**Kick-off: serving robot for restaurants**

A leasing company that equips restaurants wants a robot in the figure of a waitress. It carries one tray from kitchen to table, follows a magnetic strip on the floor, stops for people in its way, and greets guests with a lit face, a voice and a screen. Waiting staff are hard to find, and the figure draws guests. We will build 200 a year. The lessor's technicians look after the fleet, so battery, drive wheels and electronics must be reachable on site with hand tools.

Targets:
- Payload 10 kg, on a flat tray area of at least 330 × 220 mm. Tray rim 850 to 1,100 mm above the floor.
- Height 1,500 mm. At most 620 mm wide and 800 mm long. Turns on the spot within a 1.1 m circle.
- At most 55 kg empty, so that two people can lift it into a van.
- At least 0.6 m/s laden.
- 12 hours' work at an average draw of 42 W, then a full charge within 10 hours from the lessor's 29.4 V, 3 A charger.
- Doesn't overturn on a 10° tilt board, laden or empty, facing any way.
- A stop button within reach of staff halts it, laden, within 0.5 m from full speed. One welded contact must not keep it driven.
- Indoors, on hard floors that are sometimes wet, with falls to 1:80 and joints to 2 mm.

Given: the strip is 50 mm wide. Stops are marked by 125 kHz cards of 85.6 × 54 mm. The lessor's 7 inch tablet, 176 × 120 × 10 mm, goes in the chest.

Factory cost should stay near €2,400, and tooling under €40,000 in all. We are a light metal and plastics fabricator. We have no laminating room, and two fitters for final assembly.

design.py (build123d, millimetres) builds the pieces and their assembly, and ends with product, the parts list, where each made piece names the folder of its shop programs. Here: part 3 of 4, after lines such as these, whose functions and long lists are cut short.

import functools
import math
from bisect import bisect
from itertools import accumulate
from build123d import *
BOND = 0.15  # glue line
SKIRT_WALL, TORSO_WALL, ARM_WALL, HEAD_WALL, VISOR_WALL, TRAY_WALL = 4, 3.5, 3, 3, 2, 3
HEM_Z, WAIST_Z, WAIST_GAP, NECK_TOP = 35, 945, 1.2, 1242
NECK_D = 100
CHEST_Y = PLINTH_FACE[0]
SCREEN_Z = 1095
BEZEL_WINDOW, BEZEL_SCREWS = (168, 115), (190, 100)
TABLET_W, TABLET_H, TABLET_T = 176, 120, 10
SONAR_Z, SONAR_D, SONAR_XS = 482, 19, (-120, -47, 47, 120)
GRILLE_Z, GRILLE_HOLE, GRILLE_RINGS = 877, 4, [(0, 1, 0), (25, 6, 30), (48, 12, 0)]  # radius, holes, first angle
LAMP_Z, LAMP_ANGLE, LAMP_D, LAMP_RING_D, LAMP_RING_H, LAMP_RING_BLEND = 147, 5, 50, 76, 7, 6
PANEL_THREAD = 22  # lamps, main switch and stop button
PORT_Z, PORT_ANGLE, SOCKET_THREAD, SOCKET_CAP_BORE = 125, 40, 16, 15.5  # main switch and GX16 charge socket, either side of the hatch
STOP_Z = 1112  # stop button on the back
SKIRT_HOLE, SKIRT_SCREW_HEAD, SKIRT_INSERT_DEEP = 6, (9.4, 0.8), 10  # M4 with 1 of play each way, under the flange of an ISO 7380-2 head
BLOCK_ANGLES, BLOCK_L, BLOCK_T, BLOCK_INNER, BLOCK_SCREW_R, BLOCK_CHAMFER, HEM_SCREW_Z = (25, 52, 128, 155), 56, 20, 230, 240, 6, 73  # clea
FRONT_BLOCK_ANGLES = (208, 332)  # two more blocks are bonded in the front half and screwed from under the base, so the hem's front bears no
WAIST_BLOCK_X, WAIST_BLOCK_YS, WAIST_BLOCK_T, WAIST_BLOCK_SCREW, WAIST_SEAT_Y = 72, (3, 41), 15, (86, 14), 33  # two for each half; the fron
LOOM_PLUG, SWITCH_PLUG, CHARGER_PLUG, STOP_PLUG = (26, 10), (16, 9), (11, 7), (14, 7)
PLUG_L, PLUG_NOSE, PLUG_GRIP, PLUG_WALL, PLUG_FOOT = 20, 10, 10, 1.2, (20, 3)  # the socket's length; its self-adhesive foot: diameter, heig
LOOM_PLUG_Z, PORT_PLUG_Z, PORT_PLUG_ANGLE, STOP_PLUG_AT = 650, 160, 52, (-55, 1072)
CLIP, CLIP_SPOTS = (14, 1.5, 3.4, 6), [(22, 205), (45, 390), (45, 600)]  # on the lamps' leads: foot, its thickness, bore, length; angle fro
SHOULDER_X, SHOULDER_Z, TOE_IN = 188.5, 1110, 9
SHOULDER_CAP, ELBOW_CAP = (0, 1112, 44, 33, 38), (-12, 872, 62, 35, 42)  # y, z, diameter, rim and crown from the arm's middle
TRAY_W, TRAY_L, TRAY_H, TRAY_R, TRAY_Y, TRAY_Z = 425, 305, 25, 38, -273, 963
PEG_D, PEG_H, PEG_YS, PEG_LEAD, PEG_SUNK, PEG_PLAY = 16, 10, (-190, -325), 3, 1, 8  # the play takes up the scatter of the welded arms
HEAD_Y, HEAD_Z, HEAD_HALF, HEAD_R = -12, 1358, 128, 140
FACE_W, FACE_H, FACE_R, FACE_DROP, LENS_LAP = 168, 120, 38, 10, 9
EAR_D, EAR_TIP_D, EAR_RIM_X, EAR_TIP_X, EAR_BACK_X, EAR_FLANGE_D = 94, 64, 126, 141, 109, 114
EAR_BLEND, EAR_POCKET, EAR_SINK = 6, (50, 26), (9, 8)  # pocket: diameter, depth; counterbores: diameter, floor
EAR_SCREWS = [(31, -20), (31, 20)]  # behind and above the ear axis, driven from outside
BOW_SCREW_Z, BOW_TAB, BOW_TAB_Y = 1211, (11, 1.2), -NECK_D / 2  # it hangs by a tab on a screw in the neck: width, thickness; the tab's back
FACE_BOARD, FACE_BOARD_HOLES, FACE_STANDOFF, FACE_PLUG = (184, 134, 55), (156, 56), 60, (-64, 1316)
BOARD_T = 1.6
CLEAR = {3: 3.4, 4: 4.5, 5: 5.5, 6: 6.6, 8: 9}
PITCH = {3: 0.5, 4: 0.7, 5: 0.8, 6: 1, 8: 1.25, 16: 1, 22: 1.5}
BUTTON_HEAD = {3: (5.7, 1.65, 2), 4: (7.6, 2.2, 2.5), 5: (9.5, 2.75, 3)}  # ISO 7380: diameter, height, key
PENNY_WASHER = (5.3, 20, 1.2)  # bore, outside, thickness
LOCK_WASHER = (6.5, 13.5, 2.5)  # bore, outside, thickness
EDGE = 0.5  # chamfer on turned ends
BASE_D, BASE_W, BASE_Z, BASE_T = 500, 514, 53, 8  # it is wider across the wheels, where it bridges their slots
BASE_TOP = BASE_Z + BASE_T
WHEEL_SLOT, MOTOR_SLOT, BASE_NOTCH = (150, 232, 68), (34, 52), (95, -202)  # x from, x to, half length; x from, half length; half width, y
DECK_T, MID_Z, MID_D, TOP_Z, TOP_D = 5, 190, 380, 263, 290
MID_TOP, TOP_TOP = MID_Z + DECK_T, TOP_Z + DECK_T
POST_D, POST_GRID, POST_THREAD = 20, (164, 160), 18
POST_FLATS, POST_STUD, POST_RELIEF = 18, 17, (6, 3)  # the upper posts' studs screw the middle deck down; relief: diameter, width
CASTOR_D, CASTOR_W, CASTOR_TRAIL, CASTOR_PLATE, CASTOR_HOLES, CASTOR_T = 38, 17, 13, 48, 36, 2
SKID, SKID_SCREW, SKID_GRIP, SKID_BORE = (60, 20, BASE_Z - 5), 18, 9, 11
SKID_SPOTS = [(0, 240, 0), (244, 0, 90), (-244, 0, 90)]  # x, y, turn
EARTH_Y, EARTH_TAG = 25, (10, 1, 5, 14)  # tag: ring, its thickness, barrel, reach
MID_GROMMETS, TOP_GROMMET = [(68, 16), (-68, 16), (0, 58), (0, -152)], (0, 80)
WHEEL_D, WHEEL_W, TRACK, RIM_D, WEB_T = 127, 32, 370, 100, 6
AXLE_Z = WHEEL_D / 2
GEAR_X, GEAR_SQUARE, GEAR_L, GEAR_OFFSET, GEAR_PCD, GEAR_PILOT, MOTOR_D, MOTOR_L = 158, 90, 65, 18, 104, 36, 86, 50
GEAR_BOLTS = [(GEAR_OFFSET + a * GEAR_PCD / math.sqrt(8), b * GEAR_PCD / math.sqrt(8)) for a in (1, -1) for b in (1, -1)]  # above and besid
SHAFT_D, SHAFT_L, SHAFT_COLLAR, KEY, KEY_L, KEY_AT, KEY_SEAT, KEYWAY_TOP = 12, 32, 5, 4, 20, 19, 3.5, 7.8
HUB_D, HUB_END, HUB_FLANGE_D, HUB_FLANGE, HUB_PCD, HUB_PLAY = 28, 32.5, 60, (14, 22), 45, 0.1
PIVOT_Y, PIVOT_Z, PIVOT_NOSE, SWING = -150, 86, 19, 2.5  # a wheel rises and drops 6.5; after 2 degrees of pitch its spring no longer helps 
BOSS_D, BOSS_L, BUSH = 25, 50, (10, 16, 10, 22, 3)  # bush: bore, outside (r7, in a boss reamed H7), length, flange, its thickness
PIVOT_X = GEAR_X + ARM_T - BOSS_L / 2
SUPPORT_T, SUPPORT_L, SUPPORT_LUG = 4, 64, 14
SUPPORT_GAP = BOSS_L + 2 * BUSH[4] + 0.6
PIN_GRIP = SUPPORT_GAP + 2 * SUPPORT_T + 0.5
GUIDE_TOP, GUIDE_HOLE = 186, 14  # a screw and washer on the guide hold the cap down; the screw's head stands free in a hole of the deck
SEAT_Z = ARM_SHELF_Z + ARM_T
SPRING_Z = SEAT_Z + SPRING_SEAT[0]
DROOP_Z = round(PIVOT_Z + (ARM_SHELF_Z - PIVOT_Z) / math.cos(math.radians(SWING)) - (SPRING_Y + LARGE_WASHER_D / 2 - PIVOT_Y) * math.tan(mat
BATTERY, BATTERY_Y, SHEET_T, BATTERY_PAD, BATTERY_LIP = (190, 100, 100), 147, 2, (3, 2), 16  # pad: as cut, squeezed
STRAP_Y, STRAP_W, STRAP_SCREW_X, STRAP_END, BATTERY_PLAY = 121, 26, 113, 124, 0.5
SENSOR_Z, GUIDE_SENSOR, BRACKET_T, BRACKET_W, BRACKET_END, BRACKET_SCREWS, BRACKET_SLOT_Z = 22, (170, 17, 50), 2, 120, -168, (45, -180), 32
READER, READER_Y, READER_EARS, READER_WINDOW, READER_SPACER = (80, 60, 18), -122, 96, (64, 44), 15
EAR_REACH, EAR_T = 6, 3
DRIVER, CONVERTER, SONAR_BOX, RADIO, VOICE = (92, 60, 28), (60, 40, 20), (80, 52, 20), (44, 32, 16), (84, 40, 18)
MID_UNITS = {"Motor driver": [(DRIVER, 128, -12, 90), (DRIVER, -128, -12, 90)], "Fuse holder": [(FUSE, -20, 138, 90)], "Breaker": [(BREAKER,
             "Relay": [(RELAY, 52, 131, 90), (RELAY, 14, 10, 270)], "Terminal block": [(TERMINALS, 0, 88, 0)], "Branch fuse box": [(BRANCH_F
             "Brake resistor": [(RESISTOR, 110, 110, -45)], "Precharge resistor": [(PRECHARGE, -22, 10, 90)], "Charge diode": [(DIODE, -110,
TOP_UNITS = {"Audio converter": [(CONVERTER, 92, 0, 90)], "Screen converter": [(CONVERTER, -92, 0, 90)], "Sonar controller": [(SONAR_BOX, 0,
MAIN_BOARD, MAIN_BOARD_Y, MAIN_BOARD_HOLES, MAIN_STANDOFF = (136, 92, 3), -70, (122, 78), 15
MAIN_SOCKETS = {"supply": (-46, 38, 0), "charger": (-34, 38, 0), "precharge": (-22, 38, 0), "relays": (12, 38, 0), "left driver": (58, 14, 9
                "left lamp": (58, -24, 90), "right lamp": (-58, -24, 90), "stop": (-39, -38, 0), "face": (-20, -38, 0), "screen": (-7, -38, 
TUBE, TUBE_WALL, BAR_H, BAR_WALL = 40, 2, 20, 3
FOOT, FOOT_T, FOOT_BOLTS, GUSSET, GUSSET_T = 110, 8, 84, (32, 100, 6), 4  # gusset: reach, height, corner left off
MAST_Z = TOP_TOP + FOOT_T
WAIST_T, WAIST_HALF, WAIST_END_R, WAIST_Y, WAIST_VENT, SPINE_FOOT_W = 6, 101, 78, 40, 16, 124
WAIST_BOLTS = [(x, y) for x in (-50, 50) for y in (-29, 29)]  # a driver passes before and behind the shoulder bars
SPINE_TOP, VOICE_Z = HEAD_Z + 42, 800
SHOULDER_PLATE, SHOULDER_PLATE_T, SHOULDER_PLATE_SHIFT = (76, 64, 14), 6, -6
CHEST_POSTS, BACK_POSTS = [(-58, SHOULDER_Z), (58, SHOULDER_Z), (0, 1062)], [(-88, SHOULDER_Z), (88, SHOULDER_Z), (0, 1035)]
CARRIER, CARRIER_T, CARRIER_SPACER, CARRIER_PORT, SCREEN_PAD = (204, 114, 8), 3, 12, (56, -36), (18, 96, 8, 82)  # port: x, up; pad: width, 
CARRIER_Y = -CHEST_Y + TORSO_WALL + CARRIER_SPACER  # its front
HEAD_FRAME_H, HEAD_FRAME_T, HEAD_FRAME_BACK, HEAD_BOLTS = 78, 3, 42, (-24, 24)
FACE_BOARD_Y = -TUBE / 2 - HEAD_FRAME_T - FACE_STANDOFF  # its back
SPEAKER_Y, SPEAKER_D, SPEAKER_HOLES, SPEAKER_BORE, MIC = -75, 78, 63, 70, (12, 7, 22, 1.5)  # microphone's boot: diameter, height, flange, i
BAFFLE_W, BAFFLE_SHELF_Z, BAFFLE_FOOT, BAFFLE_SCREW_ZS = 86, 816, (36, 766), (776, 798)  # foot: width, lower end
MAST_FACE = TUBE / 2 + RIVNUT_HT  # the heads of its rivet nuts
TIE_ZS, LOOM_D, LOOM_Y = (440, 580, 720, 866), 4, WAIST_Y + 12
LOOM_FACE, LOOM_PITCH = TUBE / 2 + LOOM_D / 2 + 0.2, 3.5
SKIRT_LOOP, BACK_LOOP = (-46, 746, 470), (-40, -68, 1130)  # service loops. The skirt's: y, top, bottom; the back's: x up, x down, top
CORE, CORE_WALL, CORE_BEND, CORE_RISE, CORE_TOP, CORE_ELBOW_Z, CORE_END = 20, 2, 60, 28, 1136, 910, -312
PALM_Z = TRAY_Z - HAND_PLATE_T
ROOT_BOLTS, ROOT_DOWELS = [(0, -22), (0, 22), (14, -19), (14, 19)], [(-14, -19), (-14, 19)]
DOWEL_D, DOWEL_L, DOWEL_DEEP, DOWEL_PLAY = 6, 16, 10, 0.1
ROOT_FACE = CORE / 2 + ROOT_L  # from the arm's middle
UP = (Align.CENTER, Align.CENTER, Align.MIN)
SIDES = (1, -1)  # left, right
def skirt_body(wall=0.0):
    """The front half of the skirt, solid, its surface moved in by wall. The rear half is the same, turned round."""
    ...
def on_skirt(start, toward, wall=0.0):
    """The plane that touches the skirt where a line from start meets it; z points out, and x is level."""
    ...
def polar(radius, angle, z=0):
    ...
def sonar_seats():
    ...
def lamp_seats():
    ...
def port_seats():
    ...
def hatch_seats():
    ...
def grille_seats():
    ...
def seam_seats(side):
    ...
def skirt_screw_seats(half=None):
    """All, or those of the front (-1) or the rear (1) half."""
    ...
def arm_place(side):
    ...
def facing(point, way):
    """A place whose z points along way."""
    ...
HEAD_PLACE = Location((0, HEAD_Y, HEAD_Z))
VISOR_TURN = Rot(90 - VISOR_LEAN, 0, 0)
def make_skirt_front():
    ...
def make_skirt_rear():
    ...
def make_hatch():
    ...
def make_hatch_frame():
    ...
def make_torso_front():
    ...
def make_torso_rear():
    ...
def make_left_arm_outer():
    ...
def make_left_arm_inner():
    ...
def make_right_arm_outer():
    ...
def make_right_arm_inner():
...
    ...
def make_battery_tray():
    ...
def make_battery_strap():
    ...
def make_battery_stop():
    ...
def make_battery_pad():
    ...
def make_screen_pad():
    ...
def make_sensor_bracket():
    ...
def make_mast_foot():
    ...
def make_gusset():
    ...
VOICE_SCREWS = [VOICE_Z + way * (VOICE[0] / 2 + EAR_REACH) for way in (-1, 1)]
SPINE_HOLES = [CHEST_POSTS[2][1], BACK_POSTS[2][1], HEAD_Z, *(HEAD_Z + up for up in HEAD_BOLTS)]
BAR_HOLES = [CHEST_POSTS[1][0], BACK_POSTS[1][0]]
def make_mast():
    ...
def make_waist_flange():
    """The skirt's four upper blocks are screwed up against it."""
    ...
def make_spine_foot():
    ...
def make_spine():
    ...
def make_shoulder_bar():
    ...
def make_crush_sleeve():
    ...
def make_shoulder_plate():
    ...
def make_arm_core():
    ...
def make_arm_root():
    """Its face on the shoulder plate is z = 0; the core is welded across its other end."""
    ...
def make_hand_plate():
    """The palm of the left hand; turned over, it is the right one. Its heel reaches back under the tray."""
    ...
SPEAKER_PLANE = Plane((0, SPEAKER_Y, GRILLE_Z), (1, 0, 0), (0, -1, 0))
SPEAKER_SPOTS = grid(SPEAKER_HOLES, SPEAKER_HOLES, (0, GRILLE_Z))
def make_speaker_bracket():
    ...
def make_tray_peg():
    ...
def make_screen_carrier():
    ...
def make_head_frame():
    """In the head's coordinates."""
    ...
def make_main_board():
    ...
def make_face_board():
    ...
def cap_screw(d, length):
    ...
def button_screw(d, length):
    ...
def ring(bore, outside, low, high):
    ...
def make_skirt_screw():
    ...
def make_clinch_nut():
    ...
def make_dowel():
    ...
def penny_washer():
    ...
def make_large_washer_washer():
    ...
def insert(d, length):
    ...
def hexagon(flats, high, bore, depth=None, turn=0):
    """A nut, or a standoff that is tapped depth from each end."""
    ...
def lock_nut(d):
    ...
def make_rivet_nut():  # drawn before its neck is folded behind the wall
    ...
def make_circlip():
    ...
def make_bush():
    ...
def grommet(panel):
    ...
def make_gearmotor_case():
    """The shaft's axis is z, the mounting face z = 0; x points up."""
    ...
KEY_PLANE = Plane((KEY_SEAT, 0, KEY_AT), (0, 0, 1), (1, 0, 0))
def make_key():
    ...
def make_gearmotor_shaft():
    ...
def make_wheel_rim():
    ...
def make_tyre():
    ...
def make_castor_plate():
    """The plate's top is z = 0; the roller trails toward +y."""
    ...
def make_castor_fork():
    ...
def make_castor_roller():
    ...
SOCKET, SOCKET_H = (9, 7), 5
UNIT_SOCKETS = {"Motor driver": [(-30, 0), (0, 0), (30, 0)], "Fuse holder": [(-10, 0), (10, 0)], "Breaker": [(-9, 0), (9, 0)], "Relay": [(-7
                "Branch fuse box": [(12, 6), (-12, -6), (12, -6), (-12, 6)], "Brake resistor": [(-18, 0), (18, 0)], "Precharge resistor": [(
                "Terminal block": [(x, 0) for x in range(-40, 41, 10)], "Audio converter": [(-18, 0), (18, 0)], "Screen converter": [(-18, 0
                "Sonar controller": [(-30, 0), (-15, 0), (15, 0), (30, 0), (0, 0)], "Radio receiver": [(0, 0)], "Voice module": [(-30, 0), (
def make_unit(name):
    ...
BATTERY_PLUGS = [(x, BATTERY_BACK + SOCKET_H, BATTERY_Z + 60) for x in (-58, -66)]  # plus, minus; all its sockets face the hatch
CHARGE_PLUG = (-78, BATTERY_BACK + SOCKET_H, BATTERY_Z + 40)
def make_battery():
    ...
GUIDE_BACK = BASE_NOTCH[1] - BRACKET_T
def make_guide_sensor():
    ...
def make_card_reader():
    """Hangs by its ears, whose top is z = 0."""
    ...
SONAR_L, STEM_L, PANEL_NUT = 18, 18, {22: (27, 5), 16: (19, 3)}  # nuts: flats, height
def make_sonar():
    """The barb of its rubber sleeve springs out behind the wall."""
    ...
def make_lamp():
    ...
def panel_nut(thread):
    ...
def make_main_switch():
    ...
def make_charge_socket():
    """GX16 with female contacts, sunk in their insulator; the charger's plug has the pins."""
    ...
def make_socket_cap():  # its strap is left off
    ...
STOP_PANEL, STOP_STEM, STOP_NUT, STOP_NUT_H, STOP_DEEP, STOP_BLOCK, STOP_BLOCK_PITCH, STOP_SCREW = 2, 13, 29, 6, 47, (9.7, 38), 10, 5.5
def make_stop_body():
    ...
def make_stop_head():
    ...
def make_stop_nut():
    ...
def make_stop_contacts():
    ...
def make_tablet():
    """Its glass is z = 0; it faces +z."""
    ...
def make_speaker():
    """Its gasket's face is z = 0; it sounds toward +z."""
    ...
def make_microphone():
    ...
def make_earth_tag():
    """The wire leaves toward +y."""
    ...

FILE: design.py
def make_cable_tie():
    """Round the mast and the looms on its front and back."""
    with BuildPart() as tie:
        with BuildSketch():
            RectangleRounded(TUBE + 2.6, TUBE + 2 * LOOM_D + 3.4, 4.3)
            RectangleRounded(TUBE, TUBE + 2 * LOOM_D + 0.8, 3, mode=Mode.SUBTRACT)
            with Locations((-TUBE / 2 - 3, 0)):
                Rectangle(5, 8)
        extrude(amount=4.8)
    return tie.part


def shell_socket(wide, high):
    """Its foot sticks to the shell at z = 0. The shell's leads come from -y, the plug from +y."""
    foot, thick = PLUG_FOOT
    with BuildPart() as socket:
        Cylinder(foot / 2 - 0.5, thick, align=UP)
        with Locations((0, 0, thick)):
            Box(wide, PLUG_L, high, align=UP)
        with Locations((0, PLUG_L / 2, thick + high / 2)):
            Box(wide - 2 * PLUG_WALL, 2 * PLUG_NOSE, high - 2 * PLUG_WALL, mode=Mode.SUBTRACT)
    return socket.part


def shell_plug(wide, high):  # its contacts, key and the latch's hook are left off
    with BuildPart() as plug:
        with Locations((0, PLUG_L / 2, PLUG_FOOT[1] + high / 2)):
            Box(wide, PLUG_GRIP, high, align=(Align.CENTER, Align.MIN, Align.CENTER))
            Box(wide - 2 * PLUG_WALL - 0.1, 2 * PLUG_NOSE - 1, high - 2 * PLUG_WALL - 0.1)
        with Locations((0, PLUG_L / 2, PLUG_FOOT[1] + high)):  # the latch
            Box(5, 2 * PLUG_GRIP - 4, 2, align=UP)
    return plug.part


def make_lead_clip():
    """Its foot sticks to the shell at z = 0; the lead runs along y."""
    foot, thick, bore, long = CLIP
    with BuildPart() as clip:
        Cylinder(foot / 2, thick, align=UP)
        with BuildSketch(Plane.XZ):
            with Locations((0, thick + bore / 2 + 0.5)):
                Circle(bore / 2 + 1)
                Circle(bore / 2, mode=Mode.SUBTRACT)
                Rectangle(0.7 * bore, bore, align=(Align.CENTER, Align.MIN), mode=Mode.SUBTRACT)
        extrude(amount=long / 2, both=True)
    return clip.part


# ---------------------------------------------------------------- Places
X, Y, Z = Vector(1, 0, 0), Vector(0, 1, 0), Vector(0, 0, 1)
HOME = Location()


def on_top(spots, z):
    return [Location((x, y, z)) for x, y in spots]


def from_below(spots, z):
    return [facing((x, y, z), -Z) for x, y in spots]


def along_y(spots, y, way):
    """spots: x and z."""
    return [facing((x, y, z), Y * way) for x, z in spots]


def on_axles(*spots, turn=0):
    """Places on both drives. Each spot: up, beside, outward from the gearhead's face."""
    return [Location(Plane((side * GEAR_X, 0, AXLE_Z), Z, X * side)) * Location(spot, (turn, 0, 0)) for side in SIDES for spot in spots or [(0, 0, 0)]]


def on_arms(place):
    """place(side) gives places in an arm's frame."""
    return [arm_place(side) * spot for side in SIDES for spot in place(side)]


def seated(seat, radii, wall=0.0, inside=False):
    """Where a flange or nut of those radii comes to bear on the skirt's curved wall."""
    body = skirt_body(wall) if seat.origin.Y < 0 else skirt_body(wall).rotate(Axis.Z, 180)
    skin = max(body.faces(), key=lambda f: f.area)
    hits = [skin.find_intersection_points(Axis(seat.from_local_coords(polar(r, a, 20)), -seat.z_dir))[0][0] for r in radii for a in range(0, 360, 45)]
    heights = [seat.to_local_coords(hit).Z for hit in hits]
    return seat.location * (Location((0, 0, min(heights) - 0.03), (180, 0, 0)) if inside else Location((0, 0, max(heights) + 0.03)))


def panel_nuts(seats, thread):
    return [seated(seat, (thread / 2, 0.58 * PANEL_NUT[thread][0]), SKIRT_WALL, True) for seat in seats]


def stuck(angle, z, foot):
    """A place on the skirt's inside for a round foot: z points into the room, y down the wall."""
    return seated(on_skirt((0, 0, z), polar(1, angle)), (foot / 2,), SKIRT_WALL, True)


def unit_places(name):
    if name == "Voice module":
        return [Location(Plane((MAST_FACE, 0, VOICE_Z), Z, X))]
    return [Location((x, y, MID_TOP if name in MID_UNITS else TOP_TOP), (0, 0, turn)) for _, x, y, turn in (MID_UNITS | TOP_UNITS)[name]]


def front_plane(y, z):
    return Location(Plane((0, y, z), X, -Y))


POSTS, CASTORS, FOOT_SPOTS = grid(*POST_GRID), on_top(CASTOR_SPOTS, BASE_Z), grid(FOOT_BOLTS, FOOT_BOLTS)
BEZEL_SPOTS, FACE_SPOTS = grid(*BEZEL_SCREWS, (0, SCREEN_Z)), grid(*FACE_BOARD_HOLES, (0, HEAD_Z))
HEAD_SPOTS, HEAD_MIDDLE = [(0, HEAD_Z + up) for up in HEAD_BOLTS], [(0, HEAD_Z)]
SLEEVE_SPOTS = [(0, z) for z in SPINE_HOLES] + [(side * x, SHOULDER_Z) for side in SIDES for x in BAR_HOLES]
BOARD_Z, FRAME_FRONT, STOP_PLACE = MID_TOP + MAIN_STANDOFF, -TUBE / 2 - HEAD_FRAME_T, Location(Plane((0, CHEST_Y, STOP_Z), -X, Y))
pivot = lambda side, x, way=1: facing((side * (PIVOT_X + x), PIVOT_Y, PIVOT_Z), X * side * way)
ear_spots = lambda x, way: [facing((side * x, HEAD_Y + y, HEAD_Z + z), X * side * way) for side in SIDES for y, z in EAR_SCREWS]
root_spots = lambda spots, x: on_arms(lambda side: [facing((-side * x, y, SHOULDER_Z + up), X * -side) for y, up in spots])
SKIRT_BLOCKS = [Location((0, 0, BASE_TOP), (0, 0, angle)) for angle in BLOCK_ANGLES + FRONT_BLOCK_ANGLES]
WAIST_BLOCKS = [Location((0, 0, WAIST_Z - WAIST_T - WAIST_BLOCK_T / 2), turn) * Pos(0, 0, -WAIST_BLOCK_T / 2) for turn in ((0, 0, 0), (0, 180, 0), (180, 0, 0), (0, 0, 180))]

if __name__ == "__main__":
    sonars = [seated(seat, (SONAR_D / 2, SONAR_D / 2 + 2.5)) for seat in sonar_seats()]
    lamps = [seat.location * Pos(0, 0, LAMP_RING_H) for seat in lamp_seats()]
    main_switch, charge_socket = (seated(seat, (thread / 2, thread / 2 + 2)) for seat, thread in zip(port_seats(), (PANEL_THREAD, SOCKET_THREAD)))
    microphone = seated(min(grille_seats(), key=lambda seat: seat.origin.Z), (GRILLE_HOLE / 2,), SKIRT_WALL, True)  # behind the grille's lowest hole
    skirt_inserts = [block * skirt_block_seat().location for block in SKIRT_BLOCKS[:len(BLOCK_ANGLES)]] + [block * waist_block_seat().location for block in WAIST_BLOCKS]
    skirt_inserts += [seat.location * Pos(0, 0, -SKIRT_WALL - 0.6) for side in SIDES for seat in seam_seats(side)]
    loom_plug = stuck(-90, LOOM_PLUG_Z, PLUG_FOOT[0])
    switch_plug, charger_plug = (stuck(90 - side * PORT_PLUG_ANGLE, PORT_PLUG_Z, PLUG_FOOT[0]) * Rot(0, 0, -90 * side) for side in SIDES)  # toward the hatch
    stop_plug = Location(Plane((STOP_PLUG_AT[0], CHEST_Y - TORSO_WALL, STOP_PLUG_AT[1]), -X, -Y))
    clips = [stuck(side * (90 - angle) - 90, z, CLIP[0]) for side in SIDES for angle, z in CLIP_SPOTS]
    copies = lambda places, piece: [place * piece for place in places]
    assembly = Compound(children=[
        Location((0, 0, BASE_Z)) * make_base_plate(),  # Base plate-1
        *copies(CASTORS, make_castor_plate()),  # Castor plate
        *copies(CASTORS, make_castor_fork()),  # Castor fork
        *copies(CASTORS, make_castor_roller()),  # Castor roller
        *copies(from_below(CASTOR_SCREWS, BASE_Z - CASTOR_T), button_screw(5, 8)),  # Castor screw
        Location((0, EARTH_Y, BASE_TOP)) * make_earth_tag(),  # Earth tag-1
        Location((0, EARTH_Y, BASE_TOP + EARTH_TAG[1])) * button_screw(5, 8),  # Earth screw-1
        HOME * make_sensor_bracket(),  # Sensor bracket-1
        HOME * make_guide_sensor(),  # Guide sensor-1
        *copies(along_y([(x, BRACKET_SLOT_Z) for x, _ in SENSOR_SCREWS], BASE_NOTCH[1], 1), button_screw(4, 10)),  # Sensor screw
        *copies(from_below(SENSOR_SCREWS, BASE_Z - BRACKET_T), button_screw(5, 8)),  # Bracket screw
        Location((0, READER_Y, BASE_Z - READER_SPACER)) * make_card_reader(),  # Card reader-1
        *copies(from_below(READER_SCREWS, BASE_Z), ring(4.2, 8, 0, READER_SPACER)),  # Reader spacer
        *copies(from_below(READER_SCREWS, BASE_Z - READER_SPACER - EAR_T), cap_screw(4, 25)),  # Reader screw
        *copies([Location((x, y, BASE_Z), (0, 0, turn)) for x, y, turn in SKID_SPOTS], make_skid()),  # Skid
        *copies(from_below(SKID_SCREWS, BASE_Z - SKID_GRIP), cap_screw(6, 16)),  # Skid screw
        *copies(on_top(SUPPORT_DOWELS, BASE_Z + EDGE), make_dowel()),  # Support dowel
        *copies(on_top([(side * PIVOT_X, PIVOT_Y) for side in SIDES], BASE_TOP), make_pivot_support()),  # Pivot support
        *copies(on_top(SUPPORT_SCREWS, BASE_TOP + SUPPORT_T), cap_screw(6, 10)),  # Support screw
        *copies(on_top(SPRING_SPOTS, BASE_TOP), make_spring_guide()),  # Spring guide
        *copies(from_below(SPRING_SPOTS, BASE_Z), cap_screw(6, 16)),  # Guide screw

        *copies(from_below(SPRING_SPOTS, DROOP_Z), make_large_washer_washer()),  # Droop washer
        HOME * make_left_swing_arm(),  # Left swing arm-1
        HOME * make_right_swing_arm(),  # Right swing arm-1
        *copies([pivot(side, -BOSS_L / 2) for side in SIDES], make_pivot_boss()),  # Pivot boss
        *copies([pivot(side, way * BOSS_L / 2, way) for side in SIDES for way in SIDES], make_bush()),  # Pivot bush
        *copies([pivot(side, SUPPORT_GAP / 2 + SUPPORT_T, -1) for side in SIDES], make_pivot_pin()),  # Pivot pin
        *copies([pivot(side, SUPPORT_GAP / 2 + SUPPORT_T - PIN_GRIP - 0.05, -1) for side in SIDES], make_circlip()),  # Circlip
        *copies(on_axles(), make_gearmotor_case()),  # Gearmotor case
        *copies(on_axles(), make_gearmotor_shaft()),  # Gearmotor shaft
        *copies(on_axles(*[(*spot, -GEAR_L) for spot in GEAR_BOLTS], turn=180), ring(*LOCK_WASHER[:2], 0, LOCK_WASHER[2])),  # Motor washer
        *copies(on_axles(*[(*spot, -GEAR_L - LOCK_WASHER[2]) for spot in GEAR_BOLTS], turn=180), cap_screw(6, 75)),  # Motor screw
        *copies([axle * KEY_PLANE.location for axle in on_axles()], make_key()),  # Key
        *copies(on_axles(), make_wheel_hub()),  # Wheel hub
        *copies(on_axles((0, 0, HUB_END)), penny_washer()),  # Hub washer
        *copies(on_axles((0, 0, HUB_END + PENNY_WASHER[2])), cap_screw(5, 12)),  # Hub screw
        *copies(on_axles(), make_wheel_rim()),  # Wheel rim
        *copies(on_axles(), make_tyre()),  # Tyre
        *copies(on_axles(*[polar(HUB_PCD / 2, 45 + 90 * k, HUB_FLANGE[1] + WEB_T) for k in range(4)]), cap_screw(5, 12)),  # Wheel screw
        *copies(on_top(SPRING_SPOTS, SEAT_Z), make_spring_seat()),  # Spring seat
        *copies(on_top(SPRING_SPOTS, SPRING_Z), make_spring()),  # Spring
        *copies(on_top(SPRING_SPOTS, GUIDE_TOP), make_spring_cap()),  # Spring cap
        *copies(on_top(SPRING_SPOTS, GUIDE_TOP), penny_washer()),  # Spring washer
        *copies(on_top(SPRING_SPOTS, GUIDE_TOP + PENNY_WASHER[2]), cap_screw(5, 12)),  # Spring screw
        Location((0, BATTERY_Y, BASE_TOP)) * make_battery_tray(),  # Battery tray-1
        Location((0, BATTERY_Y, BASE_TOP + SHEET_T)) * make_battery_pad(),  # Battery pad-1
        HOME * make_battery(),  # Battery-1
        Location((0, STRAP_Y, BASE_TOP + SHEET_T)) * make_battery_strap(),  # Battery strap-1
        *copies(on_top(STRAP_SCREWS, BASE_TOP + 2 * SHEET_T), cap_screw(5, 10)),  # Strap screw
        Location((0, 0, BASE_TOP)) * make_battery_stop(),  # Battery stop-1
        *copies(on_top(BATTERY_STOP_SCREWS, BASE_TOP + SHEET_T), button_screw(5, 8)),  # Battery stop screw
        *copies(on_top(POSTS, BASE_TOP), make_lower_post()),  # Lower post
        *copies(from_below(POSTS, BASE_Z), cap_screw(8, 20)),  # Post screw
        Location((0, 0, MID_Z)) * make_middle_deck(),  # Middle deck-1
        *copies(on_top(MID_GROMMETS, MID_Z) + on_top([TOP_GROMMET], TOP_Z), grommet(DECK_T)),  # Grommet
        *copies(unit_places("Motor driver"), make_unit("Motor driver")),  # Motor driver
        *copies(unit_places("Fuse holder"), make_unit("Fuse holder")),  # Fuse holder
        *copies(unit_places("Breaker"), make_unit("Breaker")),  # Breaker
        *copies(unit_places("Relay"), make_unit("Relay")),  # Relay
        *copies(unit_places("Terminal block"), make_unit("Terminal block")),  # Terminal block
        *copies(unit_places("Branch fuse box"), make_unit("Branch fuse box")),  # Branch fuse box
        *copies(unit_places("Brake resistor"), make_unit("Brake resistor")),  # Brake resistor
        *copies(unit_places("Precharge resistor"), make_unit("Precharge resistor")),  # Precharge resistor
        *copies(unit_places("Charge diode"), make_unit("Charge diode")),  # Charge diode
        *copies(on_top(unit_screws(MID_UNITS), MID_TOP + EAR_T), button_screw(4, 8)),  # Middle deck screw
        *copies(on_top(BOARD_SPOTS, MID_TOP), hexagon(7, MAIN_STANDOFF, 4, turn=30)),  # Board standoff
        *copies(from_below(BOARD_SPOTS, MID_Z), button_screw(4, 10)),  # Standoff screw
        Location((0, MAIN_BOARD_Y, BOARD_Z)) * make_main_board(),  # Main board-1
        *copies(on_top(BOARD_SPOTS, BOARD_Z + BOARD_T), button_screw(4, 8)),  # Board screw
        *copies(on_top(POSTS, MID_TOP), make_upper_post()),  # Upper post
        Location((0, 0, TOP_Z)) * make_top_deck(),  # Top deck-1
        *copies(on_top(POSTS, TOP_TOP), cap_screw(8, 20)),  # Deck bolt
        *copies(unit_places("Audio converter"), make_unit("Audio converter")),  # Audio converter
        *copies(unit_places("Screen converter"), make_unit("Screen converter")),  # Screen converter
        *copies(unit_places("Sonar controller"), make_unit("Sonar controller")),  # Sonar controller
        *copies(unit_places("Radio receiver"), make_unit("Radio receiver")),  # Radio receiver
        *copies(on_top(unit_screws(TOP_UNITS), TOP_TOP + EAR_T), button_screw(4, 8)),  # Top deck screw
        Location((0, 0, TOP_TOP)) * make_mast_foot(),  # Mast foot-1
        HOME * make_mast(),  # Mast-1
        *copies([Rot(0, 0, 90 * k) * Location((TUBE / 2, GUSSET_T / 2, MAST_Z), (90, 0, 0)) for k in range(4)], make_gusset()),  # Gusset
        Location((0, 0, WAIST_Z - WAIST_T)) * make_waist_flange(),  # Waist flange-1
        *copies(on_top(FOOT_SPOTS, MAST_Z), cap_screw(8, 25)),  # Foot bolt
        *copies(from_below(FOOT_SPOTS, TOP_Z), lock_nut(8)),  # Foot nut
        *copies(unit_places("Voice module"), make_unit("Voice module")),  # Voice module
        *copies([facing((TUBE / 2, 0, z), X) for z in VOICE_SCREWS] + along_y([(0, z) for z in BAFFLE_SCREW_ZS], -TUBE / 2, -1), make_rivet_nut()),  # Rivet nut
        *copies([facing((MAST_FACE + EAR_T, 0, z), X) for z in VOICE_SCREWS], button_screw(4, 16)),  # Voice screw
        *copies([Location((0, 0, z)) for z in TIE_ZS], make_cable_tie()),  # Cable tie
        HOME * make_skirt_front(),  # Skirt front-1
        HOME * make_skirt_rear(),  # Skirt rear-1
        HOME * make_left_seam_rib(),  # Left seam rib-1
        HOME * make_right_seam_rib(),  # Right seam rib-1
        *copies(SKIRT_BLOCKS, make_skirt_block()),  # Skirt block
        *copies(from_below(BLOCK_SCREWS, BASE_TOP), insert(6, 12)),  # Block insert
        *copies(from_below(BLOCK_SCREWS, BASE_Z), cap_screw(6, 16)),  # Block screw
        *copies(WAIST_BLOCKS, make_waist_block()),  # Waist block
        *copies(on_top(WAIST_BLOCK_SCREWS, WAIST_Z - WAIST_T), insert(6, 12)),  # Waist insert
        *copies(on_top(WAIST_BLOCK_SCREWS, WAIST_Z), cap_screw(6, 16)),  # Waist block screw
        *copies(skirt_inserts, insert(4, 8)),  # Skirt insert
        *copies([seated(seat, (SKIRT_HOLE / 2, SKIRT_SCREW_HEAD[0] / 2)) for seat in skirt_screw_seats()], make_skirt_screw()),  # Skirt screw
        *copies(sonars, make_sonar()),  # Sonar head
        *copies([seat.location for seat in lamp_seats()], make_lamp_ring()),  # Lamp ring
        *copies(lamps, make_lamp()),  # Marker lamp
        *copies(panel_nuts(lamp_seats(), PANEL_THREAD), panel_nut(PANEL_THREAD)),  # Lamp nut
        main_switch * make_main_switch(),  # Main switch-1
        *copies(panel_nuts(port_seats()[:1], PANEL_THREAD), panel_nut(PANEL_THREAD)),  # Switch nut
        charge_socket * make_charge_socket(),  # Charge socket-1
        *copies(panel_nuts(port_seats()[1:], SOCKET_THREAD), panel_nut(SOCKET_THREAD)),  # Socket nut
        charge_socket * make_socket_cap(),  # Socket cap-1
        HOME * make_speaker_bracket(),  # Speaker bracket-1
        *copies(along_y([(0, z) for z in BAFFLE_SCREW_ZS], -MAST_FACE - SHEET_T, -1), button_screw(4, 16)),  # Speaker bracket screw
        SPEAKER_PLANE.location * make_speaker(),  # Speaker-1
        *copies(along_y(SPEAKER_SPOTS, SPEAKER_Y - SHEET_T, -1), button_screw(3, 10)),  # Speaker screw
        *copies(along_y(SPEAKER_SPOTS, SPEAKER_Y + 2, 1), lock_nut(3)),  # Speaker nut
        microphone * make_microphone(),  # Microphone-1
        *copies(clips, make_lead_clip()),  # Lead clip
        loom_plug * shell_socket(*LOOM_PLUG),  # Loom socket-1
        loom_plug * shell_plug(*LOOM_PLUG),  # Loom plug-1
        switch_plug * shell_socket(*SWITCH_PLUG),  # Switch lead socket-1
        switch_plug * shell_plug(*SWITCH_PLUG),  # Switch lead plug-1
        charger_plug * shell_socket(*CHARGER_PLUG),  # Charge lead socket-1
        charger_plug * shell_plug(*CHARGER_PLUG),  # Charge lead plug-1
        HOME * make_hatch_frame(),  # Hatch frame-1
        *copies([seat.location * Pos(0, 0, -SKIRT_WALL - 2 * BOND) for seat in hatch_seats()], insert(4, 4)),  # Hatch insert
        HOME * make_hatch(),  # Hatch-1
        *copies([seated(seat, (CLEAR[4] / 2, BUTTON_HEAD[4][0] / 2)) for seat in hatch_seats()], button_screw(4, 10)),  # Hatch screw
        Location((0, 0, WAIST_Z)) * make_spine_foot(),  # Spine foot-1
        HOME * make_spine(),  # Spine-1
        *copies([Location((0, 0, SHOULDER_Z), (0, turn, 0)) for turn in (0, 180)], make_shoulder_bar()),  # Shoulder bar
        *copies(on_arms(lambda side: [Location(Plane((-side * ROOT_FACE, SHOULDER_PLATE_SHIFT, SHOULDER_Z), Y, X * -side))]), make_shoulder_plate()),  # Shoulder plate
        *copies(along_y(SLEEVE_SPOTS, 0, 1), make_crush_sleeve()),  # Crush sleeve
        *copies(on_top(WAIST_BOLTS, WAIST_Z + WAIST_T), cap_screw(6, 12)),  # Waist screw
        *copies(along_y(BACK_POSTS, TUBE / 2, 1), make_back_post()),  # Back post
        *copies(along_y(BACK_POSTS, -TUBE / 2, -1), cap_screw(5, 55)),  # Back post bolt
        HOME * make_torso_front(),  # Torso front-1
        *copies([HOME, Rot(0, 0, 180)], make_side_rib()),  # Side rib
        *copies([HOME, Rot(0, 0, 180)], make_shoulder_rib()),  # Shoulder rib
        front_plane(-CHEST_Y, SCREEN_Z) * make_bezel(),  # Bezel-1
        *copies(along_y(BEZEL_SPOTS, -CHEST_Y, 1), insert(3, 5)),  # Bezel insert
        front_plane(-CHEST_Y, SCREEN_Z) * make_tablet(),  # Screen-1
        *copies([front_plane(CARRIER_Y, SCREEN_Z) * Pos(side * SCREEN_PAD[3], 0) for side in SIDES], make_screen_pad()),  # Screen pad
        *copies(along_y(BEZEL_SPOTS, CARRIER_Y, -1), ring(3.2, 6, 0, CARRIER_SPACER)),  # Screen spacer
        front_plane(CARRIER_Y + CARRIER_T, SCREEN_Z) * make_screen_carrier(),  # Screen carrier-1
        front_plane(CARRIER_Y + CARRIER_T, SCREEN_Z) * Pos(*CARRIER_PORT) * grommet(CARRIER_T),  # Carrier grommet-1
        *copies(along_y(BEZEL_SPOTS, CARRIER_Y + CARRIER_T, 1), button_screw(3, 25)),  # Bezel screw
        *copies(along_y(CHEST_POSTS, -TUBE / 2, -1), make_chest_post()),  # Chest post
        *copies(along_y(CHEST_POSTS, CARRIER_Y, -1), button_screw(5, 12)),  # Carrier screw
        *copies(along_y(CHEST_POSTS, TUBE / 2, 1), cap_screw(5, 55)),  # Chest post bolt
        *copies(on_arms(lambda side: [HOME]), make_arm_core()),  # Arm core
        *copies(on_arms(lambda side: [Location(Plane((-side * ROOT_FACE, 0, SHOULDER_Z), Y, X * -side))]), make_arm_root()),  # Arm root
        *copies(on_arms(lambda side: [Pos(0, 0, PALM_Z) if side > 0 else Location((0, 0, TRAY_Z), (0, 180, 0))]), make_hand_plate()),  # Hand plate
        arm_place(1) * make_left_arm_outer(),  # Left arm outer-1
        arm_place(1) * make_left_arm_inner(),  # Left arm inner-1
        arm_place(-1) * make_right_arm_outer(),  # Right arm outer-1
        arm_place(-1) * make_right_arm_inner(),  # Right arm inner-1
        *copies(on_arms(lambda side: [facing((side * (CORE / 2 + BOND), *SHOULDER_CAP[:2]), X * side)]), make_shoulder_cap()),  # Shoulder cap
        *copies(on_arms(lambda side: [facing((side * (CORE / 2 + BOND), *ELBOW_CAP[:2]), X * side)]), make_elbow_cap()),  # Elbow cap
        arm_place(1) * make_left_hand(),  # Left hand-1
        arm_place(-1) * make_right_hand(),  # Right hand-1
        *copies(root_spots(ROOT_DOWELS, ROOT_FACE - DOWEL_DEEP), make_dowel()),  # Root dowel
        *copies(root_spots(ROOT_BOLTS, ROOT_FACE + SHOULDER_PLATE_T), cap_screw(6, 16)),  # Root screw
        HOME * make_torso_rear(),  # Torso rear-1
        STOP_PLACE * make_stop_body(),  # Stop button body-1
        STOP_PLACE * make_stop_head(),  # Stop button head-1
        STOP_PLACE * Pos(0, 0, STOP_PANEL - TORSO_WALL) * make_stop_nut(),  # Stop button nut-1
        STOP_PLACE * make_stop_contacts(),  # Stop button contacts-1
        stop_plug * shell_socket(*STOP_PLUG),  # Stop lead socket-1
        stop_plug * shell_plug(*STOP_PLUG),  # Stop lead plug-1
        *copies(along_y(BACK_POSTS, CHEST_Y, 1), button_screw(5, 12)),  # Back screw
        HEAD_PLACE * make_head_frame(),  # Head frame-1
        *copies(along_y(HEAD_SPOTS, FRAME_FRONT, -1), cap_screw(5, 50)),  # Head bolt
        *copies(along_y(HEAD_SPOTS, TUBE / 2, 1), lock_nut(5)),  # Head nut
        *copies(along_y(HEAD_MIDDLE, TUBE / 2, 1), make_head_post()),  # Head post
        *copies(along_y(HEAD_MIDDLE, FRAME_FRONT, -1), cap_screw(5, 55)),  # Head post bolt
        *copies(along_y(FACE_SPOTS, FRAME_FRONT, -1), hexagon(7, FACE_STANDOFF, 4, 10, 30)),  # Face standoff
        *copies(along_y(FACE_SPOTS, -TUBE / 2, 1), button_screw(4, 8)),  # Face standoff screw
        front_plane(FACE_BOARD_Y, HEAD_Z - FACE_DROP) * make_face_board(),  # Face board-1
        *copies(along_y(FACE_SPOTS, FACE_BOARD_Y - BOARD_T, -1), button_screw(4, 8)),  # Face board screw
        *copies([HEAD_PLACE * Location(Plane((0, 0, 0), Y, X * side)) for side in SIDES], make_ear()),  # Ear
        *copies(ear_spots(EAR_BACK_X - HEAD_FRAME_T, -1), make_clinch_nut()),  # Ear nut
        *copies(ear_spots(EAR_BACK_X + EAR_SINK[1], 1), button_screw(4, 16)),  # Ear screw
        HEAD_PLACE * make_head_front(),  # Head front-1
        HEAD_PLACE * make_head_rib(),  # Head rib-1
        HEAD_PLACE * VISOR_TURN * make_visor(),  # Visor-1
        HEAD_PLACE * make_face_lens(),  # Face lens-1
        HEAD_PLACE * make_head_rear(),  # Head rear-1
        *copies(along_y(HEAD_MIDDLE, HEAD_Y + HEAD_R, 1), button_screw(5, 12)),  # Head screw
        HOME * make_bow_tie(),  # Bow tie-1
        facing((0, BOW_TAB_Y - BOW_TAB[1], BOW_SCREW_Z), -Y) * button_screw(5, 12),  # Bow screw-1
        facing((0, TORSO_WALL + BOND - NECK_D / 2, BOW_SCREW_Z), Y) * lock_nut(5),  # Bow nut-1
        Location((0, TRAY_Y, TRAY_Z)) * make_tray(),  # Tray-1
        *copies(on_arms(lambda side: on_top([(0, y) for y in PEG_YS], TRAY_Z)), make_tray_peg()),  # Tray peg
    ])


    # ------------------------------------------------------------ Wiring
    def lead(d, finish, *corners, first="frame"):
        """A cable along straight runs, bent at each corner to a little over three diameters."""
        corners = [Vector(corner) for corner in corners]
        ways = [(b - a).normalized() for a, b in zip(corners, corners[1:])]
        points = [(corners[0], ways[0])]
        for corner, come, go in zip(corners[1:], ways, ways[1:]):
            reach = 3.3 * d * math.tan(math.radians(come.get_angle(go)) / 2)
            points += [(corner - come * reach, come), (corner + go * reach, go)]
        points.append((corners[-1], ways[-1]))
        points = [p for p, before in zip(points, [None, *points]) if before is None or (p[0] - before[0]).dot(p[1]) > 0.5 or p is points[-1]]
        return {"d": d, "finish": finish, "through": [[first if k == 0 else "frame", [round(v, 1) for v in at], [round(v, 3) for v in way]] for k, (at, way) in enumerate(points)]}

    def socket(name, k, copy=0):
        size = VOICE if name == "Voice module" else (MID_UNITS | TOP_UNITS)[name][copy][0]
        return (unit_places(name)[copy] * Pos(*UNIT_SOCKETS[name][k], size[2] + SOCKET_H)).position

    pad_of = lambda name: Vector(MAIN_SOCKETS[name][0], MAIN_BOARD_Y + MAIN_SOCKETS[name][1], BOARD_Z + BOARD_T)
    terminal = lambda k: socket("Terminal block", k)
    level = lambda point, z: Vector(*tuple(point)[:2], z)
    leave = lambda point, z: [point, level(point, z)]
    land = lambda point, z: [level(point, z), point]
    jumper = lambda a, b, z: leave(a, z) + land(b, z)
    tail = lambda place, deep, far, aside=0: [(place * Pos(aside, 0, -z)).position for z in (deep, deep + far)]
    riser = lambda k: Vector(TOP_GROMMET) + Vector(polar(6.2, 360 * k / 7))  # places in the top deck's grommet
    on_mast = lambda x, top, way=1: [(x, way * (TOP_GROMMET[1] - 10), 335), (x, way * LOOM_FACE, 410), (x, way * LOOM_FACE, top)]
    past_waist = lambda x: on_mast(x, 880) + [(x, LOOM_Y, 920), (x, LOOM_Y, 970)]
    up_from_board = lambda name, k, z: leave(pad_of(name), z) + [level(riser(k), z), level(riser(k), 300)]
    to_voice = lambda k, out: [level((out, 24), socket("Voice module", k).Z - 14), level((out, 0), socket("Voice module", k).Z), socket("Voice module", k)]
    to_screen = lambda x: [(30 + x, 36, 1005), (CARRIER_PORT[0] + x, -20, 1040), (CARRIER_PORT[0] + x, -60, SCREEN_Z + CARRIER_PORT[1]), (CARRIER_PORT[0] + x, -CHEST_Y + TABLET_T + SOCKET_H, SCREEN_Z + CARRIER_PORT[1])]
    to_stop = lambda x, way, up: [(x, CHEST_Y + 8 - STOP_DEEP, STOP_Z + way * z) for z in (up, STOP_BLOCK[1] / 2 - 6)]
    pole = lambda place, size, x, y: (place * Pos(x, y, PLUG_FOOT[1] + size[1] / 2)).position
    into_socket = lambda place, size, x, far: [pole(place, size, x, -PLUG_L / 2 - out) for out in (far, 0)]
    into_plug = lambda place, size, x, far: [pole(place, size, x, PLUG_L / 2 + PLUG_GRIP + out) for out in (far, 0)]
    turned_back = lambda place, size, x: [Plane(place).z_dir * 28 + into_socket(place, size, x, 15)[0], *into_socket(place, size, x, 15)]
    lane = lambda k: (k - 3) * LOOM_PITCH  # the front loom's seven leads, side by side: right lamp, two sonar heads, microphone, two sonar heads, left lamp
    service_loop = lambda k: [(lane(k), SKIRT_LOOP[0], SKIRT_LOOP[2]), (lane(k), -100, SKIRT_LOOP[2]), *into_plug(loom_plug, LOOM_PLUG, lane(k), 25)]
    to_loom_plug = lambda k: [*on_mast(lane(k), SKIRT_LOOP[1], -1), (lane(k), *SKIRT_LOOP[:2]), *service_loop(k)]
    in_clip = lambda place: [(place * Pos(0, y, CLIP[1] + CLIP[2] / 2 + 0.5)).position for y in (CLIP[3] + 3, -CLIP[3] - 3)]
    on_wall = lambda side, angle, z: on_skirt((0, 0, z), polar(1, side * (90 - angle) - 90)).from_local_coords((0, 0, -SKIRT_WALL - 6))
    round_deck = lambda angle: [polar(200, angle, 196), polar(160, angle, 244)]
    from_pack = lambda plug, out, z: [plug, Vector(plug) + Y * out, (plug[0], plug[1] + out, plug[2] + 35), (0.85 * plug[0], 172, z)]  # up behind the pack, and over the deck's rim
    branch = lambda k: socket("Branch fuse box", k)
    RED, BLACK, GREY, YELLOW = "red rubber", "black rubber", "grey rubber", "yellow rubber"

    # Rails. 25.9 V (21 to 29.4), 15 A: battery, 20 A fuse, 15 A breaker, main switch, terminal block; single cores of 2.5 mm2. Minus is bonded to the base plate.
    #   29.4 V, 3 A, charging: socket, blocking diode, the pack's fused port. The socket is dead until the charger is plugged in; the main board senses it ahead of the diode, across a bleeder that drains the diode's leakage.
    #   25.9 V drive, 2 x 3.2 A (2 x 7 A peak): terminal block, main relay (Relay-2), brake relay (Relay-1), terminal block, both drivers; twin cores of 1.5 mm2.
    #     Each driver feeds its motor and reads its Hall sensors by one lead, and starts and stops it at 0.5 m/s2. The main board reads this rail by a lead with a fusible resistor at the relay's end.
    #     Start, on a command only: the precharge relay on the main board closes alone, then the brake relay alone, then both, and the drivers' capacitors charge from the board through the 47 ohm resistor, at 0.63 A at most. At 85% the main relay closes.
    #     A rail that is live with all relays off, or with either of those two closed alone, shows a welded contact, and the robot doesn't start.
    #     Stop (button, main switch, breaker, flat pack): all relays drop. The brake relay cuts the drive, and so do the main and precharge relays together. The brake relay's rest contact lays the rail on the 10 ohm resistor, which the motors feed
    #     through the drivers' bridge diodes with 1.7 A at full speed: 52 N, less than the tyres pass on wet tile, stop the laden robot in about 0.3 m with all castors down.
    #     There is no parking brake: it is for level floors, and is pushed by hand. For that the screen has the brake relay close alone, which frees the wheels.
    #   Branches: terminal block, fuse box (1.5 mm2), then twin cores of 0.5 mm2, each on its own fuse: 2 A main board, 3 A audio converter, 3 A screen converter.
    #   25.9 V logic, 0.6 A: main board. It switches both marker lamps and the two relays' coils, each coil in series with one of the stop button's two closed contacts (0.34 mm2).
    #     The precharge relay, 2 A, sits on the board and is fed from its supply; its coil shares the main relay's stop contact.
    #   5 V, 1 A, from the main board's regulator: face board, guide sensor, card reader, sonar controller (four heads), radio receiver, and the drivers' control inputs; one lead each.
    #   12 V, 3 A, from the audio converter: voice module, with speaker and microphone.   5 V, 3 A, from the screen converter: screen. Both talk to the main board by a serial lead.
    # The front skirt and the back each hang on one plug, with a service loop that lets them stand 300 and 200 off. The rear skirt's two plugs are pulled through the hatch, with the pack out.
    cables = [
        lead(3.5, RED, *from_pack(BATTERY_PLUGS[0], 13, 222), (-30, 165, 240), *land(socket("Fuse holder", 1), 240)),
        lead(3.5, BLACK, *from_pack(BATTERY_PLUGS[1], 13, 216), (-38, 160, 234), *land(terminal(1), 234)),
        lead(3.5, RED, *jumper(socket("Fuse holder", 0), socket("Breaker", 0), 241)),
        *[lead(3.5, RED, *tail(main_switch, STEM_L + 10, 24, x), *turned_back(switch_plug, SWITCH_PLUG, x)) for x in (-3, 3)],
        lead(3.5, RED, *into_plug(switch_plug, SWITCH_PLUG, -3, 19)[::-1], *round_deck(47), (55, 149, 244), *land(socket("Breaker", 1), 244)),
        lead(3.5, RED, *into_plug(switch_plug, SWITCH_PLUG, 3, 13)[::-1], *round_deck(45), *land(terminal(8), 244)),
        lead(3.5, RED, *jumper(terminal(7), socket("Relay", 0, 1), 240)),
        lead(3.5, RED, *jumper(socket("Relay", 1, 1), socket("Relay", 0), 240)),
        lead(3.5, RED, *jumper(socket("Relay", 1), terminal(6), 248)),
        lead(2.5, RED, *jumper(socket("Precharge resistor", 0), socket("Relay", 1, 1) - Y * 3, 237)),
        lead(2.5, RED, *jumper(pad_of("precharge"), socket("Precharge resistor", 1), 242)),
        lead(2.5, RED, *jumper(socket("Relay", 3), socket("Brake resistor", 0), 237)),
        lead(2.5, BLACK, *leave(socket("Brake resistor", 1), 228), (85, 102, 228), (30, 104, 228), *land(terminal(5), 228)),
        lead(4, BLACK, *tail(charge_socket, STEM_L, 34), *turned_back(charger_plug, CHARGER_PLUG, 0)),
        lead(4, BLACK, *into_plug(charger_plug, CHARGER_PLUG, 0, 15)[::-1], polar(200, 135, 196), polar(176, 138, 230), *land(socket("Charge diode", 0), 230)),
        lead(4, BLACK, *from_pack(CHARGE_PLUG, 14, 212), (-78, 146, 234), *land(socket("Charge diode", 1), 234)),
        lead(2.5, GREY, *leave(socket("Charge diode", 0) + X * 3, 236), (-104, 60, 254), (-60, 0, 254), *land(pad_of("charger"), 240)),
        lead(5, BLACK, *jumper(terminal(2), branch(0), 244)),

        lead(4, BLACK, *leave(branch(3), 240), (-52, 60, 240), *land(pad_of("supply"), 240)),
        *[lead(5, BLACK, *jumper(terminal(k), socket("Motor driver", 2, copy), 246)) for copy, k in enumerate((4, 3))],
        *[lead(5.5, BLACK, (side * (GEAR_X - GEAR_L - MOTOR_L / 2), 0, AXLE_Z + GEAR_OFFSET + MOTOR_D / 2 + 4), (side * MID_GROMMETS[0][0], 0, 139), (side * 52, 10, 158), (side * MID_GROMMETS[0][0], MID_GROMMETS[0][1], 178),
               (side * MID_GROMMETS[0][0], MID_GROMMETS[0][1], 252), *land(socket("Motor driver", 1, copy), 252), first=body) for copy, (side, body) in enumerate(zip(SIDES, ("left swing arm", "right swing arm")))],
        *[lead(4, GREY, *jumper(pad_of(name), socket("Motor driver", 0, copy), 244)) for copy, name in enumerate(("left driver", "right driver"))],
        lead(3, GREY, *jumper(pad_of("relays") - X * 3, socket("Relay", 2, 1), 238)),
        lead(3, GREY, *leave(pad_of("relays"), 233), (40, -10, 233), (55, 20, 256), (58, 100, 256), *land(socket("Relay", 2), 256)),
        lead(2, GREY, *leave(pad_of("relays") + X * 3, 229), (44, -12, 229), (59, 20, 256), (62, 100, 252), *land(socket("Relay", 1) + X * 3, 252)),
        lead(4.5, GREY, (0, GUIDE_BACK - GUIDE_SENSOR[1] / 2, SENSOR_Z + GUIDE_SENSOR[2] + SOCKET_H), (0, GUIDE_BACK - GUIDE_SENSOR[1] / 2, 105), (4, MID_GROMMETS[3][1], 160), (4, MID_GROMMETS[3][1], 234),
             (30, -98, 234), *land(pad_of("guide"), 234)),
        lead(4, GREY, *leave(Vector(0, READER_Y, BASE_Z - READER_SPACER + SOCKET_H), 110), (-4, MID_GROMMETS[3][1], 160), (-4, MID_GROMMETS[3][1], 234), (-30, -98, 234), *land(pad_of("reader"), 234)),
        lead(3.5, GREY, *leave(pad_of("sonar"), 240), (24, -152, 240), (24, -152, 275), (8, -132, 307), *land(socket("Sonar controller", 4), 307)),
        *[lead(3, BLACK, *leave(socket("Sonar controller", n), 316), *to_loom_plug(k)) for n, k in enumerate((1, 2, 4, 5))],
        *[lead(3, BLACK, *leave(pad_of(name), 240), (side * 56, -143, 240), (side * 56, -143, 280), (side * 45, -100, 320), *to_loom_plug(3 + 3 * side)) for side, name in zip(SIDES, ("left lamp", "right lamp"))],
        lead(2, GREY, socket("Voice module", 2), socket("Voice module", 2) + X * 14, (58, -26, 800), (15, -26, 750), (15, -LOOM_FACE, 735), (15, -LOOM_FACE, 700), (0, -36, 670), (0, SKIRT_LOOP[0], 640), *service_loop(3)),
        *[lead(3, BLACK, *tail(place, SONAR_L, 14), level(tail(place, SONAR_L, 14)[1], LOOM_PLUG_Z + rise), *into_socket(loom_plug, LOOM_PLUG, lane(k), rise)) for place, k, rise in zip(sonars, (1, 2, 4, 5), (24, 32, 32, 24))],
        *[lead(3, BLACK, *tail(place, LAMP_RING_H + STEM_L, 12), on_wall(side, 18, 150), *in_clip(low), on_wall(side, 30, 265), on_wall(side, 42, 325), *in_clip(middle), on_wall(side, 45, 470), *in_clip(high),
               on_wall(side, 62, LOOM_PLUG_Z + 24), *into_socket(loom_plug, LOOM_PLUG, lane(3 + 3 * side), 16)) for side, place, (low, middle, high) in zip(SIDES, lamps, (clips[:3], clips[3:]))],
        lead(2, GREY, *tail(microphone, -MIC[1], -12), *into_socket(loom_plug, LOOM_PLUG, lane(3), 60)),
        lead(3, GREY, *leave(pad_of("radio"), 249), (18, 30, 249), level(riser(1), 249), level(riser(1), 303), *land(socket("Radio receiver", 0), 303)),
        *[lead(3.5, BLACK, *leave(branch(fuse), z), level(riser(k), z), level(riser(k), 308), *land(socket(name, 1), 308)) for name, k, fuse, z in (("Audio converter", 2, 2, 250), ("Screen converter", 3, 1, 249))],
        lead(3.5, BLACK, *leave(socket("Audio converter", 0), 316), (60, 55, 316), *on_mast(12.5, 738), *to_voice(0, 60)),
        lead(3.5, GREY, *up_from_board("voice", 0, 249), *on_mast(7.5, 752), (14, 30, 768), *to_voice(1, 66)),
        lead(2.5, RED, socket("Voice module", 3), socket("Voice module", 3) + X * 18, (58, SPEAKER_Y + 19, GRILLE_Z), (29, SPEAKER_Y + 19, GRILLE_Z)),
        lead(3.5, BLACK, *leave(socket("Screen converter", 0), 316), (-60, 55, 316), *past_waist(-2.5), *to_screen(-4)),
        lead(3.5, GREY, *up_from_board("screen", 6, 249), *past_waist(2.5), *to_screen(4)),
        lead(3.5, GREY, *up_from_board("face", 5, 249), *past_waist(-7.5), (-26, 28, 1010), (-26, 28, 1255), (-40, -10, 1290), (FACE_PLUG[0], -45, FACE_PLUG[1]), (FACE_PLUG[0], FACE_BOARD_Y, FACE_PLUG[1])),
        lead(4, YELLOW, *up_from_board("stop", 4, 248), *past_waist(-12.5), (BACK_LOOP[0], LOOM_Y, 1000), *[(x, LOOM_Y, BACK_LOOP[2]) for x in BACK_LOOP[:2]],
             level((BACK_LOOP[1], LOOM_Y), STOP_PLUG_AT[1] - 45), *into_plug(stop_plug, STOP_PLUG, 0, 25)),
        *[lead(1.6, YELLOW, *to_stop(side * STOP_BLOCK_PITCH / 2, 1, 38 + 2 * side)[::-1], *into_socket(stop_plug, STOP_PLUG, 3 + 1.5 * side, 68 + 2 * side)) for side in SIDES],
        *[lead(1.6, YELLOW, *to_stop(side * STOP_BLOCK_PITCH / 2, -1, 38 + 2 * side)[::-1], (-28 - 2 * side, 84, STOP_Z - 38 - 2 * side), (-28 - 2 * side, 84, STOP_PLUG_AT[1] + 28 + 2 * side),
               *into_socket(stop_plug, STOP_PLUG, 1.5 * side - 3, 18 + 2 * side)) for side in SIDES],
        lead(3, "green rubber", (0, EARTH_Y + EARTH_TAG[3], BASE_TOP + 2.6), (0, MID_GROMMETS[2][1] - 5.5, BASE_TOP + 2.6), (0, MID_GROMMETS[2][1] - 5.5, 227), *land(terminal(0), 227)),
    ]

    # ------------------------------------------------------------ Product
    STEEL, BAR, ALU, POST_ALU = "mild steel S235", "free-cutting steel 11SMnPb30", "aluminium 5052-H32", "aluminium 6061-T6"
    WHITE, BLUE, FRAME_PAINT = "#f4f4f2 paint", "#1c1ca8 paint", "dark grey paint"
    MADE = [
        ("ABS", WHITE, "Skirt front, Skirt rear, Hatch, Torso front, Torso rear, Left arm outer, Left arm inner, Right arm outer, Right arm inner, Left hand, Right hand, Head front, Head rear, Ear"),
        ("ABS", "white plastic", "Hatch frame, Left seam rib, Right seam rib, Side rib, Shoulder rib, Head rib, Skirt block, Waist block, Tray, Tray peg"), ("ABS", BLUE, "Shoulder cap, Elbow cap, Lamp ring"), ("ABS", "#26282a plastic", "Bezel"),
        ("acrylic", "#050508 plastic", "Visor"), ("acrylic", "clear", "Face lens"), ("acetal (POM)", "white plastic", "Spring cap, Spring seat, Skid"), ("foam", "black foam", "Battery pad, Screen pad"),
        (STEEL, FRAME_PAINT, "Base plate, Left swing arm, Right swing arm, Pivot boss, Mast, Mast foot, Gusset, Waist flange, Spine, Spine foot, Shoulder bar, Shoulder plate, Crush sleeve"),
        (STEEL, WHITE, "Arm core, Arm root, Hand plate"), (STEEL, "zinc steel", "Pivot support, Battery tray, Battery strap, Battery stop"),
        (BAR, "zinc steel", "Lower post, Upper post, Spring guide, Wheel hub, Pivot pin"), ("spring steel", "blackened steel", "Spring"),
        (ALU, "aluminium", "Middle deck, Top deck, Sensor bracket, Speaker bracket, Screen carrier, Head frame"), (POST_ALU, "aluminium", "Chest post, Back post, Head post"),
        ("FR4", "green", "Main board"), ("FR4", "#100c70 plastic", "Face board"),
    ]
    STANDARD = {
        "ISO7380 M5x8": "Castor screw, Bracket screw, Earth screw, Battery stop screw", "ISO7380 M5x12": "Carrier screw, Back screw, Head screw, Bow screw", "ISO7380 M4x10": "Sensor screw, Standoff screw, Hatch screw",
        "ISO7380 M4x8": "Middle deck screw, Top deck screw, Board screw, Face standoff screw, Face board screw", "ISO7380 M4x16": "Voice screw, Speaker bracket screw, Ear screw", "ISO7380 M3x10": "Speaker screw", "ISO7380 M3x25": "Bezel screw",
        "ISO4762 M4x25": "Reader screw", "ISO4762 M5x10": "Strap screw", "ISO4762 M5x12": "Hub screw, Wheel screw, Spring screw", "ISO4762 M5x50": "Head bolt", "ISO4762 M5x55": "Back post bolt, Chest post bolt, Head post bolt",
        "ISO4762 M6x10": "Support screw", "ISO4762 M6x16": "Guide screw, Block screw, Root screw, Waist block screw, Skid screw", "ISO4762 M6x12": "Waist screw", "ISO4762 M6x75": "Motor screw",
        "ISO4762 M8x20": "Post screw, Deck bolt", "ISO4762 M8x25": "Foot bolt", "ISO2338 6x16": "Root dowel, Support dowel", "CLINCH M4": "Ear nut",
        "ISO7040 M8": "Foot nut", "ISO7040 M5": "Head nut, Bow nut", "ISO10511 M3": "Speaker nut", "INSERT M3x5": "Bezel insert", "INSERT M4x4": "Hatch insert", "INSERT M4x8": "Skirt insert", "INSERT M6x12": "Block insert, Waist insert",
    }
    thread = lambda male, d, start, end: {"male": male, "d": d, "pitch": PITCH[d], "from": start, "to": end}
    axial = lambda male, d, *spans: {"threads": [thread(male, d, [0, 0, a], [0, 0, b]) for a, b in spans]}
    bought = lambda what, material, finish, grams, **more: {"bought": what, "material": material, "finish": finish, "grams": grams, **more}
    GEARMOTOR = "brushless gear motor 24 V 60 W with Hall sensors, 90 mm flange, 30:1 spur gearbox on sealed ball bearings, 100 rpm, 4 N m"
    CASTOR, WHEEL = "swivel castor, top plate 48 x 48, 38 x 17 polyurethane, 30 kg", "polyurethane drive wheel 127 x 32 on an aluminium centre, four holes on 45, 80 kg"
    STOP, LAMP = "emergency stop button 22 mm, 40 mm head, twist release, 2 NC", "red LED marker lamp 10 to 30 V 0.5 W, 50 mm dome, M22"
    SWITCH, CHARGE = "latching push switch 22 mm, 36 V DC 20 A", "charge socket, 16 mm aviation type for panels to 6 mm, 3 female contacts, 7 A"
    pieces = {name: {"folder": name.lower().replace(" ", "_"), "material": material, "finish": finish} for material, finish, names in MADE for name in names.split(", ")}
    pieces |= {name: {"bought": size} for size, names in STANDARD.items() for name in names.split(", ")}
    pieces["Face board screw"]["finish"], pieces["Bow screw"]["finish"] = "blackened steel", "zinc steel"
    for name, ways, grams in (("Loom", "14 ways, 5 A", 5), ("Switch lead", "2 ways, 30 A", 4), ("Charge lead", "2 ways, 15 A", 2), ("Stop lead", "4 ways, 5 A", 2)):
        pieces |= {f"{name} {half}": bought(f"keyed latching wire-to-wire connector pair, {ways}, on a self-adhesive foot", "pa6", "black plastic", grams) for half in ("socket", "plug")}
    pieces["Upper post"] |= {"threads": [thread(True, 8, [0, 0, -POST_STUD], [0, 0, -POST_RELIEF[1]]), thread(False, 8, [0, 0, UPPER_POST_L], [0, 0, UPPER_POST_L - POST_THREAD])]}
    pieces["Lower post"] |= axial(False, 8, (0, POST_THREAD), (MID_Z - BASE_TOP, MID_Z - BASE_TOP - POST_THREAD))
    pieces |= {
        "Gearmotor case": bought(GEARMOTOR, "aluminium", "grey paint", 2450),
        "Gearmotor shaft": bought(GEARMOTOR, "steel", "bright steel", 52, **axial(False, 5, (SHAFT_L, SHAFT_L - 13))),
        "Key": bought("parallel key DIN6885 A 4 x 4 x 20, steel C45", "steel C45", "bright steel", 2.4),
        **{name: bought("large or penny washer M5, 20 x 1.2, zinc steel", "steel", "zinc steel", 2.8) for name in ("Hub washer", "Spring washer")},
        "Droop washer": bought("large or penny washer ISO7093 M10, 30 x 2.5, zinc steel", "mild steel", "zinc steel", 12.17),
